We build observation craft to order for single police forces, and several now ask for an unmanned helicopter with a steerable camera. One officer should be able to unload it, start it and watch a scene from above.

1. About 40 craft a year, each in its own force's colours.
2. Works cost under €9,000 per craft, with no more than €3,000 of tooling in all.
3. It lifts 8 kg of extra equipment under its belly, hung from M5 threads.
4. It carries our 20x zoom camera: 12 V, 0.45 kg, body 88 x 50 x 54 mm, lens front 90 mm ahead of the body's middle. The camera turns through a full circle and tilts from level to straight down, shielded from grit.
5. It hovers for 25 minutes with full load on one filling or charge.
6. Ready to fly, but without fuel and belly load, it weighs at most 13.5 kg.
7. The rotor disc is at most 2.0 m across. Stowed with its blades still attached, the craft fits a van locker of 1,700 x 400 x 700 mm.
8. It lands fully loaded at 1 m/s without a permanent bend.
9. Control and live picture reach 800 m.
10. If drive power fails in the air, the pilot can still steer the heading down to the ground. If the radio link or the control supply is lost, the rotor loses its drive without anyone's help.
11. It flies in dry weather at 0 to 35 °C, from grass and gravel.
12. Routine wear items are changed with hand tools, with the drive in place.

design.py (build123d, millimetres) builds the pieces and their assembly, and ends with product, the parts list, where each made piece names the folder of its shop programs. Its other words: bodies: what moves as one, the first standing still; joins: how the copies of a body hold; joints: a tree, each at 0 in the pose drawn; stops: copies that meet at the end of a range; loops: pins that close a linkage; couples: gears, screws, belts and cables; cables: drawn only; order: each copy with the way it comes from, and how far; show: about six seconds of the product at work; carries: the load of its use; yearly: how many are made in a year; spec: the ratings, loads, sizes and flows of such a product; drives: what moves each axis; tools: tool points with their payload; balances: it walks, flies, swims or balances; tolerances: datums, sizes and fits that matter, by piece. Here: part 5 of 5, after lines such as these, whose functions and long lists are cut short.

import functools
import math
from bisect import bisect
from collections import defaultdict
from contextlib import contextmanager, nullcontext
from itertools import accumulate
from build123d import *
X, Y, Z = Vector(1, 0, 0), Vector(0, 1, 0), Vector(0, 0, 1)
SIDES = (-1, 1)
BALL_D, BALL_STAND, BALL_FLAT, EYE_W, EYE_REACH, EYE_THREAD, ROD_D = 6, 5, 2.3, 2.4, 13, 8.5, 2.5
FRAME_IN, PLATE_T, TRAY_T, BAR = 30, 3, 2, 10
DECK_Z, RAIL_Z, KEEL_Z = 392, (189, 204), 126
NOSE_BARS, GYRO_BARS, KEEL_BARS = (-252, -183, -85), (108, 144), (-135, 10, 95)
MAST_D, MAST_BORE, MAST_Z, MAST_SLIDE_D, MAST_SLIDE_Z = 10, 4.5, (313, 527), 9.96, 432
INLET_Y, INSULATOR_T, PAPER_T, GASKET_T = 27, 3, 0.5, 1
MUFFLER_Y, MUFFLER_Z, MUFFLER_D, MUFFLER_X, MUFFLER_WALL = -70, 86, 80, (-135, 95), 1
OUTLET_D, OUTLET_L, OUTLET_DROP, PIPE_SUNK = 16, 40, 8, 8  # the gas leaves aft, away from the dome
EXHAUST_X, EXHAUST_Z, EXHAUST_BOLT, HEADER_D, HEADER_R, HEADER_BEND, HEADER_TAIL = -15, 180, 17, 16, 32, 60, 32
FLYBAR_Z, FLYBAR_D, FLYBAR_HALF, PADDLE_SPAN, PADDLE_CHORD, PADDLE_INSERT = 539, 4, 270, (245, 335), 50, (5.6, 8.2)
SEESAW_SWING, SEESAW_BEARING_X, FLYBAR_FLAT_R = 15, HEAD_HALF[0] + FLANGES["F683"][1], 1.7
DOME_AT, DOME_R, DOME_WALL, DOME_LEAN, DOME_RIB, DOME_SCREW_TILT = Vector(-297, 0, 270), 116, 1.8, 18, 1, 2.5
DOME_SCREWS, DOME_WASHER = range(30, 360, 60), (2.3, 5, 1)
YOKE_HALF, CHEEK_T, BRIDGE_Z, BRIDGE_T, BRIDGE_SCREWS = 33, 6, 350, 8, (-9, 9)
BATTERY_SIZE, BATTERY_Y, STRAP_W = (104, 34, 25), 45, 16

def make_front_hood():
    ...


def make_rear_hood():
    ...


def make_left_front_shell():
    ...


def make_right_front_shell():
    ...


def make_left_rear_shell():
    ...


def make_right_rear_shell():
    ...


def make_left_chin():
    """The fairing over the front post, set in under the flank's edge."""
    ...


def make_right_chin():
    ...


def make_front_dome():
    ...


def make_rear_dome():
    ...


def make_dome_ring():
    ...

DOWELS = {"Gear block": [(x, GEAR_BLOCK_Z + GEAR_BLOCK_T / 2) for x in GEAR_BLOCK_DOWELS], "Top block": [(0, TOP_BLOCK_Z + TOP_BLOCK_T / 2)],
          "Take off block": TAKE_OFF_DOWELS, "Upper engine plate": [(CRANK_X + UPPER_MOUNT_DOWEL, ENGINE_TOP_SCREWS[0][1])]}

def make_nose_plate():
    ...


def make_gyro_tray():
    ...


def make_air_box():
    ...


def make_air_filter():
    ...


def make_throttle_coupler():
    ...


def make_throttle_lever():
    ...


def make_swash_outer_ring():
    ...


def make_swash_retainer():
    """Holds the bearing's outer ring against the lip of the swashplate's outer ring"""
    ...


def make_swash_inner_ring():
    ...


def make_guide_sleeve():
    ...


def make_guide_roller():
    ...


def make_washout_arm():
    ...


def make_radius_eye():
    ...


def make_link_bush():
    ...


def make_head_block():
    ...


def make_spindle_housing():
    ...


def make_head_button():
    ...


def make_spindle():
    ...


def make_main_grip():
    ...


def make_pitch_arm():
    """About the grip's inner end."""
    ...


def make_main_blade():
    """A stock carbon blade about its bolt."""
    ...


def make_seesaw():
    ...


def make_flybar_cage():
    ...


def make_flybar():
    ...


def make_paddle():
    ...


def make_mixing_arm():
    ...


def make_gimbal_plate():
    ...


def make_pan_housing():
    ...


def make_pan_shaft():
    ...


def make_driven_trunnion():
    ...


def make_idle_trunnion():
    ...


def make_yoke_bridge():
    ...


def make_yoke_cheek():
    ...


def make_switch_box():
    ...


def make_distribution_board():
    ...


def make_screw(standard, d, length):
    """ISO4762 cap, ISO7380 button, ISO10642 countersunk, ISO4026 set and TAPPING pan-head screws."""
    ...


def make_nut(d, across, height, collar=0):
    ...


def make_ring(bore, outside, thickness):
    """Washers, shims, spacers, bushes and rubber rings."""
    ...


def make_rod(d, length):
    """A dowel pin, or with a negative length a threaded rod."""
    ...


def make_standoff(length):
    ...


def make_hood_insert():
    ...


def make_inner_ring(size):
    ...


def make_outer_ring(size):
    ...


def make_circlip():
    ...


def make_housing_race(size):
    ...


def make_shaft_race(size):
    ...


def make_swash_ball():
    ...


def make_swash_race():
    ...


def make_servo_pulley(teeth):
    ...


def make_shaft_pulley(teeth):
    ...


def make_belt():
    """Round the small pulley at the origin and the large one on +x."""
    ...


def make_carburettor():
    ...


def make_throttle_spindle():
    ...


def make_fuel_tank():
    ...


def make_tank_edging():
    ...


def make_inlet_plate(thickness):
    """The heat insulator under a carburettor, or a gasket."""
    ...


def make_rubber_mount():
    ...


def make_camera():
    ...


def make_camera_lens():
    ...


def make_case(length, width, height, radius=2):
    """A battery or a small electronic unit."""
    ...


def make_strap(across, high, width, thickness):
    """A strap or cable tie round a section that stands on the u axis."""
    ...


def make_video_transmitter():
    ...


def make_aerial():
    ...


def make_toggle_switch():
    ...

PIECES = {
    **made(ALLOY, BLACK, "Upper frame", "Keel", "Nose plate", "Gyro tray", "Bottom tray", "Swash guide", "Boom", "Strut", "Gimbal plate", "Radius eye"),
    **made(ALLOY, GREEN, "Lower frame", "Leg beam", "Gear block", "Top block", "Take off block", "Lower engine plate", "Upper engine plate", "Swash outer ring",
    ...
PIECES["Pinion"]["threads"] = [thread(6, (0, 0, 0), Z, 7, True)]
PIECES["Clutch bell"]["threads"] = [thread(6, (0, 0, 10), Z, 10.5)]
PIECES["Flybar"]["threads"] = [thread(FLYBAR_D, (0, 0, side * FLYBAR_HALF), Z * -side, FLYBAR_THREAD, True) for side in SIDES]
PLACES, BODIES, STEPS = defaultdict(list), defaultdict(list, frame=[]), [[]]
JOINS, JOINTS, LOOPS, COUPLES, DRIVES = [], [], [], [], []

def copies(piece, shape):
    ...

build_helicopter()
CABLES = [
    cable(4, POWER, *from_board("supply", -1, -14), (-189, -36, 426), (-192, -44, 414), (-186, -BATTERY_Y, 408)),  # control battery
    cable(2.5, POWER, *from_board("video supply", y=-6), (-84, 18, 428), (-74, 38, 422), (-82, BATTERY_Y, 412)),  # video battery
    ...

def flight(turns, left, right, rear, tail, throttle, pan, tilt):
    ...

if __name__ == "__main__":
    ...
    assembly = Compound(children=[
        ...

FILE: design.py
        *copies("Washout sleeve", make_ring(MAST_D + 0.02, 12.03, 12)),  # Washout sleeve
        *copies("Washout arm", make_washout_arm()),  # Washout arm
        *copies("Link bush", make_link_bush()),  # Link bush
        *copies("Radius eye", make_radius_eye()),  # Radius eye
        *copies("Button screw M3x16", make_screw("ISO7380", 3, 16)),  # Button screw M3x16
        *copies("Link rod 17", make_rod(ROD_D, -17)),  # Link rod 17
        *copies("Button screw M3x12", make_screw("ISO7380", 3, 12)),  # Button screw M3x12
        *copies("Swash inner ring", make_swash_inner_ring()),  # Swash inner ring
        *copies("Swash race", make_swash_race()),  # Swash race
        *copies("Swash ball", make_swash_ball()),  # Swash ball
        *copies("Swash outer ring", make_swash_outer_ring()),  # Swash outer ring
        *copies("Swash retainer", make_swash_retainer()),  # Swash retainer
        *copies("Circlip", make_circlip()),  # Circlip
        *copies("Bearing 6805 inner", make_inner_ring("6805")),  # Bearing 6805 inner
        *copies("Bearing 6805 outer", make_outer_ring("6805")),  # Bearing 6805 outer
        *copies("Link rod 50", make_rod(ROD_D, -50)),  # Link rod 50
        *copies("Guide roller", make_guide_roller()),  # Guide roller
        *copies("Guide sleeve", make_guide_sleeve()),  # Guide sleeve
        *copies("Cap screw M2x20", make_screw("ISO4762", 2, 20)),  # Cap screw M2x20
        *copies("Link rod 58", make_rod(ROD_D, -58)),  # Link rod 58
        *copies("Head block", make_head_block()),  # Head block
        *copies("Seesaw", make_seesaw()),  # Seesaw
        *copies("Bearing 684 inner", make_inner_ring("684")),  # Bearing 684 inner
        *copies("Bearing 684 outer", make_outer_ring("684")),  # Bearing 684 outer
        *copies("Spacer 3x4.3x4.8", make_ring(3.1, 4.3, 4.8)),  # Spacer 3x4.3x4.8
        *copies("Bearing F683 inner", make_inner_ring("F683")),  # Bearing F683 inner
        *copies("Bearing F683 outer", make_outer_ring("F683")),  # Bearing F683 outer
        *copies("Mixing arm", make_mixing_arm()),  # Mixing arm
        *copies("Spindle housing", make_spindle_housing()),  # Spindle housing
        *copies("Head button", make_head_button()),  # Head button
        *copies("Countersunk screw M3x25", make_screw("ISO10642", 3, 25)),  # Countersunk screw M3x25
        *copies("Damper", make_ring(7.6, 16.5, 8)),  # Damper
        *copies("Spindle", make_spindle()),  # Spindle
        *copies("Spacer 8x10.5x2", make_ring(8.1, 10.5, 2)),  # Spacer 8x10.5x2
        *copies("Main grip", make_main_grip()),  # Main grip
        *copies("Spacer 8x10.5x8", make_ring(8.1, 10.5, 8)),  # Spacer 8x10.5x8
        *copies("Pitch arm", make_pitch_arm()),  # Pitch arm
        *copies("Bearing 698 inner", make_inner_ring("698")),  # Bearing 698 inner
        *copies("Bearing 698 outer", make_outer_ring("698")),  # Bearing 698 outer
        *copies("Spacer 8x10.5x1", make_ring(8.1, 10.5, 1)),  # Spacer 8x10.5x1
        *copies("Thrust F8 housing race", make_housing_race("F8")),  # Thrust F8 housing race
        *copies("Thrust F8 shaft race", make_shaft_race("F8")),  # Thrust F8 shaft race
        *copies("Spacer 5x11x2", make_ring(5.1, 11, 2)),  # Spacer 5x11x2
        *copies("Cap screw M5x12", make_screw("ISO4762", 5, 12)),  # Cap screw M5x12
        *copies("Link rod 27", make_rod(ROD_D, -27)),  # Link rod 27
        *copies("Link rod 67", make_rod(ROD_D, -67)),  # Link rod 67
        *copies("Dowel 2.5x36", make_rod(2.5, 36)),  # Dowel 2.5x36
        *copies("Flybar cage", make_flybar_cage()),  # Flybar cage
        *copies("Flybar shim", make_ring(4.1, 5.6, 0.5)),  # Flybar shim
        *copies("Flybar", make_flybar()),  # Flybar
        *copies("Jam nut", make_nut(4, 7, 2)),  # Jam nut
        *copies("Paddle", make_paddle()),  # Paddle
        *copies("Paddle insert", make_ring(FLYBAR_D, *PADDLE_INSERT)),  # Paddle insert
        *copies("Cap screw M4x25", make_screw("ISO4762", 4, 25)),  # Cap screw M4x25
        *copies("Link rod 33", make_rod(ROD_D, -33)),  # Link rod 33
        *copies("Tank edging", make_tank_edging()),  # Tank edging
        *copies("Inlet gasket", make_inlet_plate(PAPER_T)),  # Inlet gasket
        *copies("Insulator", make_inlet_plate(INSULATOR_T)),  # Insulator
        *copies("Carburettor", make_carburettor()),  # Carburettor
        *copies("Throttle spindle", make_throttle_spindle()),  # Throttle spindle
        *copies("Throttle coupler", make_throttle_coupler()),  # Throttle coupler
        *copies("Dowel 4x20", make_rod(4, 20)),  # Dowel 4x20
        *copies("Throttle lever", make_throttle_lever()),  # Throttle lever
        *copies("Air box", make_air_box()),  # Air box
        *copies("Cap screw M4x40", make_screw("ISO4762", 4, 40)),  # Cap screw M4x40
        *copies("Air filter", make_air_filter()),  # Air filter
        *copies("Link rod 64", make_rod(ROD_D, -64)),  # Link rod 64
        *copies("Fuel tank", make_fuel_tank()),  # Fuel tank
        *copies("Nose plate", make_nose_plate()),  # Nose plate
        *copies("Rubber mount", make_rubber_mount()),  # Rubber mount
        *copies("Button screw M4x8", make_screw("ISO7380", 4, 8)),  # Button screw M4x8
        *copies("Pan housing", make_pan_housing()),  # Pan housing
        *copies("Gimbal plate", make_gimbal_plate()),  # Gimbal plate
        *copies("Dome ring", make_dome_ring()),  # Dome ring
        *copies("Rear dome", make_rear_dome()),  # Rear dome
        *copies("Dome washer", make_ring(*DOME_WASHER)),  # Dome washer
        *copies("Tapping screw 2.2x9.5", make_screw("TAPPING", 2.2, 9.5)),  # Tapping screw 2.2x9.5
        *copies("Yoke bridge", make_yoke_bridge()),  # Yoke bridge
        *copies("Cable bush", make_ring(5, 8.3, BRIDGE_T)),  # Cable bush
        *copies("Pan shaft", make_pan_shaft()),  # Pan shaft
        *copies("Camera", make_camera()),  # Camera
        *copies("Camera lens", make_camera_lens()),  # Camera lens
        *copies("Idle trunnion", make_idle_trunnion()),  # Idle trunnion
        *copies("Yoke cheek", make_yoke_cheek()),  # Yoke cheek
        *copies("Driven trunnion", make_driven_trunnion()),  # Driven trunnion
        *copies("Spacer 8x10.5x6", make_ring(8.1, 10.5, 6)),  # Spacer 8x10.5x6
        *copies("Shaft pulley 40", make_shaft_pulley(40)),  # Shaft pulley 40
        *copies("Servo pulley 30", make_servo_pulley(30)),  # Servo pulley 30
        *copies("Belt", make_belt()),  # Belt
        *copies("Shaft pulley 30", make_shaft_pulley(30)),  # Shaft pulley 30
        *copies("Servo pulley 40", make_servo_pulley(40)),  # Servo pulley 40
        *copies("Spacer 3x6x5", make_ring(3.1, 6, 5)),  # Spacer 3x6x5
        *copies("Distribution board", make_distribution_board()),  # Distribution board
        *copies("Control battery", make_case(*BATTERY_SIZE)),  # Control battery
        *copies("Battery strap", make_strap(BATTERY_SIZE[1], BATTERY_SIZE[2] + PLATE_T, STRAP_W, 1.5)),  # Battery strap
        *copies("Video battery", make_case(*BATTERY_SIZE)),  # Video battery
        *copies("Gyro tray", make_gyro_tray()),  # Gyro tray
        *copies("Autopilot", make_case(28, 50, 14)),  # Autopilot
        *copies("Receiver", make_case(26, 40, 12)),  # Receiver
        *copies("Ignition cut-out", make_case(16, 30, 8)),  # Ignition cut-out
        *copies("Video transmitter", make_video_transmitter()),  # Video transmitter
        *copies("Aerial", make_aerial()),  # Aerial
        *copies("Switch box", make_switch_box()),  # Switch box
        *copies("Voltmeter", make_case(23.2, 11.2, 10, 0.6)),  # Voltmeter
        *copies("Toggle switch", make_toggle_switch()),  # Toggle switch
        *copies("Switch nut", make_nut(6, 8, 2)),  # Switch nut
        *copies("Cap screw M3x35", make_screw("ISO4762", 3, 35)),  # Cap screw M3x35
        *copies("Front dome", make_front_dome()),  # Front dome
        *copies("Left chin", make_left_chin()),  # Left chin
        *copies("Beacon", make_case(22, 12, 6, 3)),  # Beacon
        *copies("Standoff 50", make_standoff(50)),  # Standoff 50
        *copies("Standoff 15", make_standoff(15)),  # Standoff 15
        *copies("Left front shell", make_left_front_shell()),  # Left front shell
        *copies("Left rear shell", make_left_rear_shell()),  # Left rear shell
        *copies("Hood insert", make_hood_insert()),  # Hood insert
        *copies("Right chin", make_right_chin()),  # Right chin
        *copies("Right front shell", make_right_front_shell()),  # Right front shell
        *copies("Right rear shell", make_right_rear_shell()),  # Right rear shell
        *copies("Front hood", make_front_hood()),  # Front hood
        *copies("Rear hood", make_rear_hood()),  # Rear hood
        *copies("Button screw M3x20", make_screw("ISO7380", 3, 20)),  # Button screw M3x20
        *copies("Main blade", make_main_blade()),  # Main blade
        *copies("Cap screw M5x35", make_screw("ISO4762", 5, 35)),  # Cap screw M5x35
    ])

product = {
    "name": "Police surveillance helicopter",
    "yearly": 40,
    "pieces": PIECES,
    "bodies": BODIES,
    "joins": JOINS,
    "joints": JOINTS,
    "stops": [{"joint": "seesaw", "at": side * SEESAW_SWING, "between": ["Seesaw-1", "Head block-1"]} for side in SIDES],
    "loops": LOOPS,
    "couples": COUPLES,
    "drives": DRIVES,
    "cables": CABLES,
    "order": STEPS[0],
    "tolerances": {"together": [[block, "Upper frame"] for block in DOWELS]},
    "balances": True,
    "tools": [{"on": "Camera-1", "at": DOME_AT - X * 40, "payload_kg": 0.5}, {"on": "Payload bar-3", "at": [KEEL_BARS[1], 0, KEEL_Z], "payload_kg": 8}],
    "carries": [{"on": ["Payload bar-3"], "newtons": 80}],
    "spec": {"grams": 10800, "volts": 7.4,
             "flows": [{"of": "exhaust gas", "bar": 0.1, "in": [EXHAUST_X, 0, EXHAUST_Z - PLATE_T], "out": [MUFFLER_X[1] + 25, MUFFLER_Y, MUFFLER_Z - OUTLET_DROP]}]},
    "show": [
        flight(0.4, -12, -12, -12, 0, 14, 0, 20), flight(1.1, 30, 30, 30, -12, 27, -60, -10), flight(2, 8, 8, 26, -6, 20, -100, -45),
        flight(2.9, 24, 4, 14, 10, 20, 20, -75), flight(3.6, 4, 24, 14, -14, 10, 100, -30), flight(4, 0, 0, 0, 0, 0, 0, 0)],
}
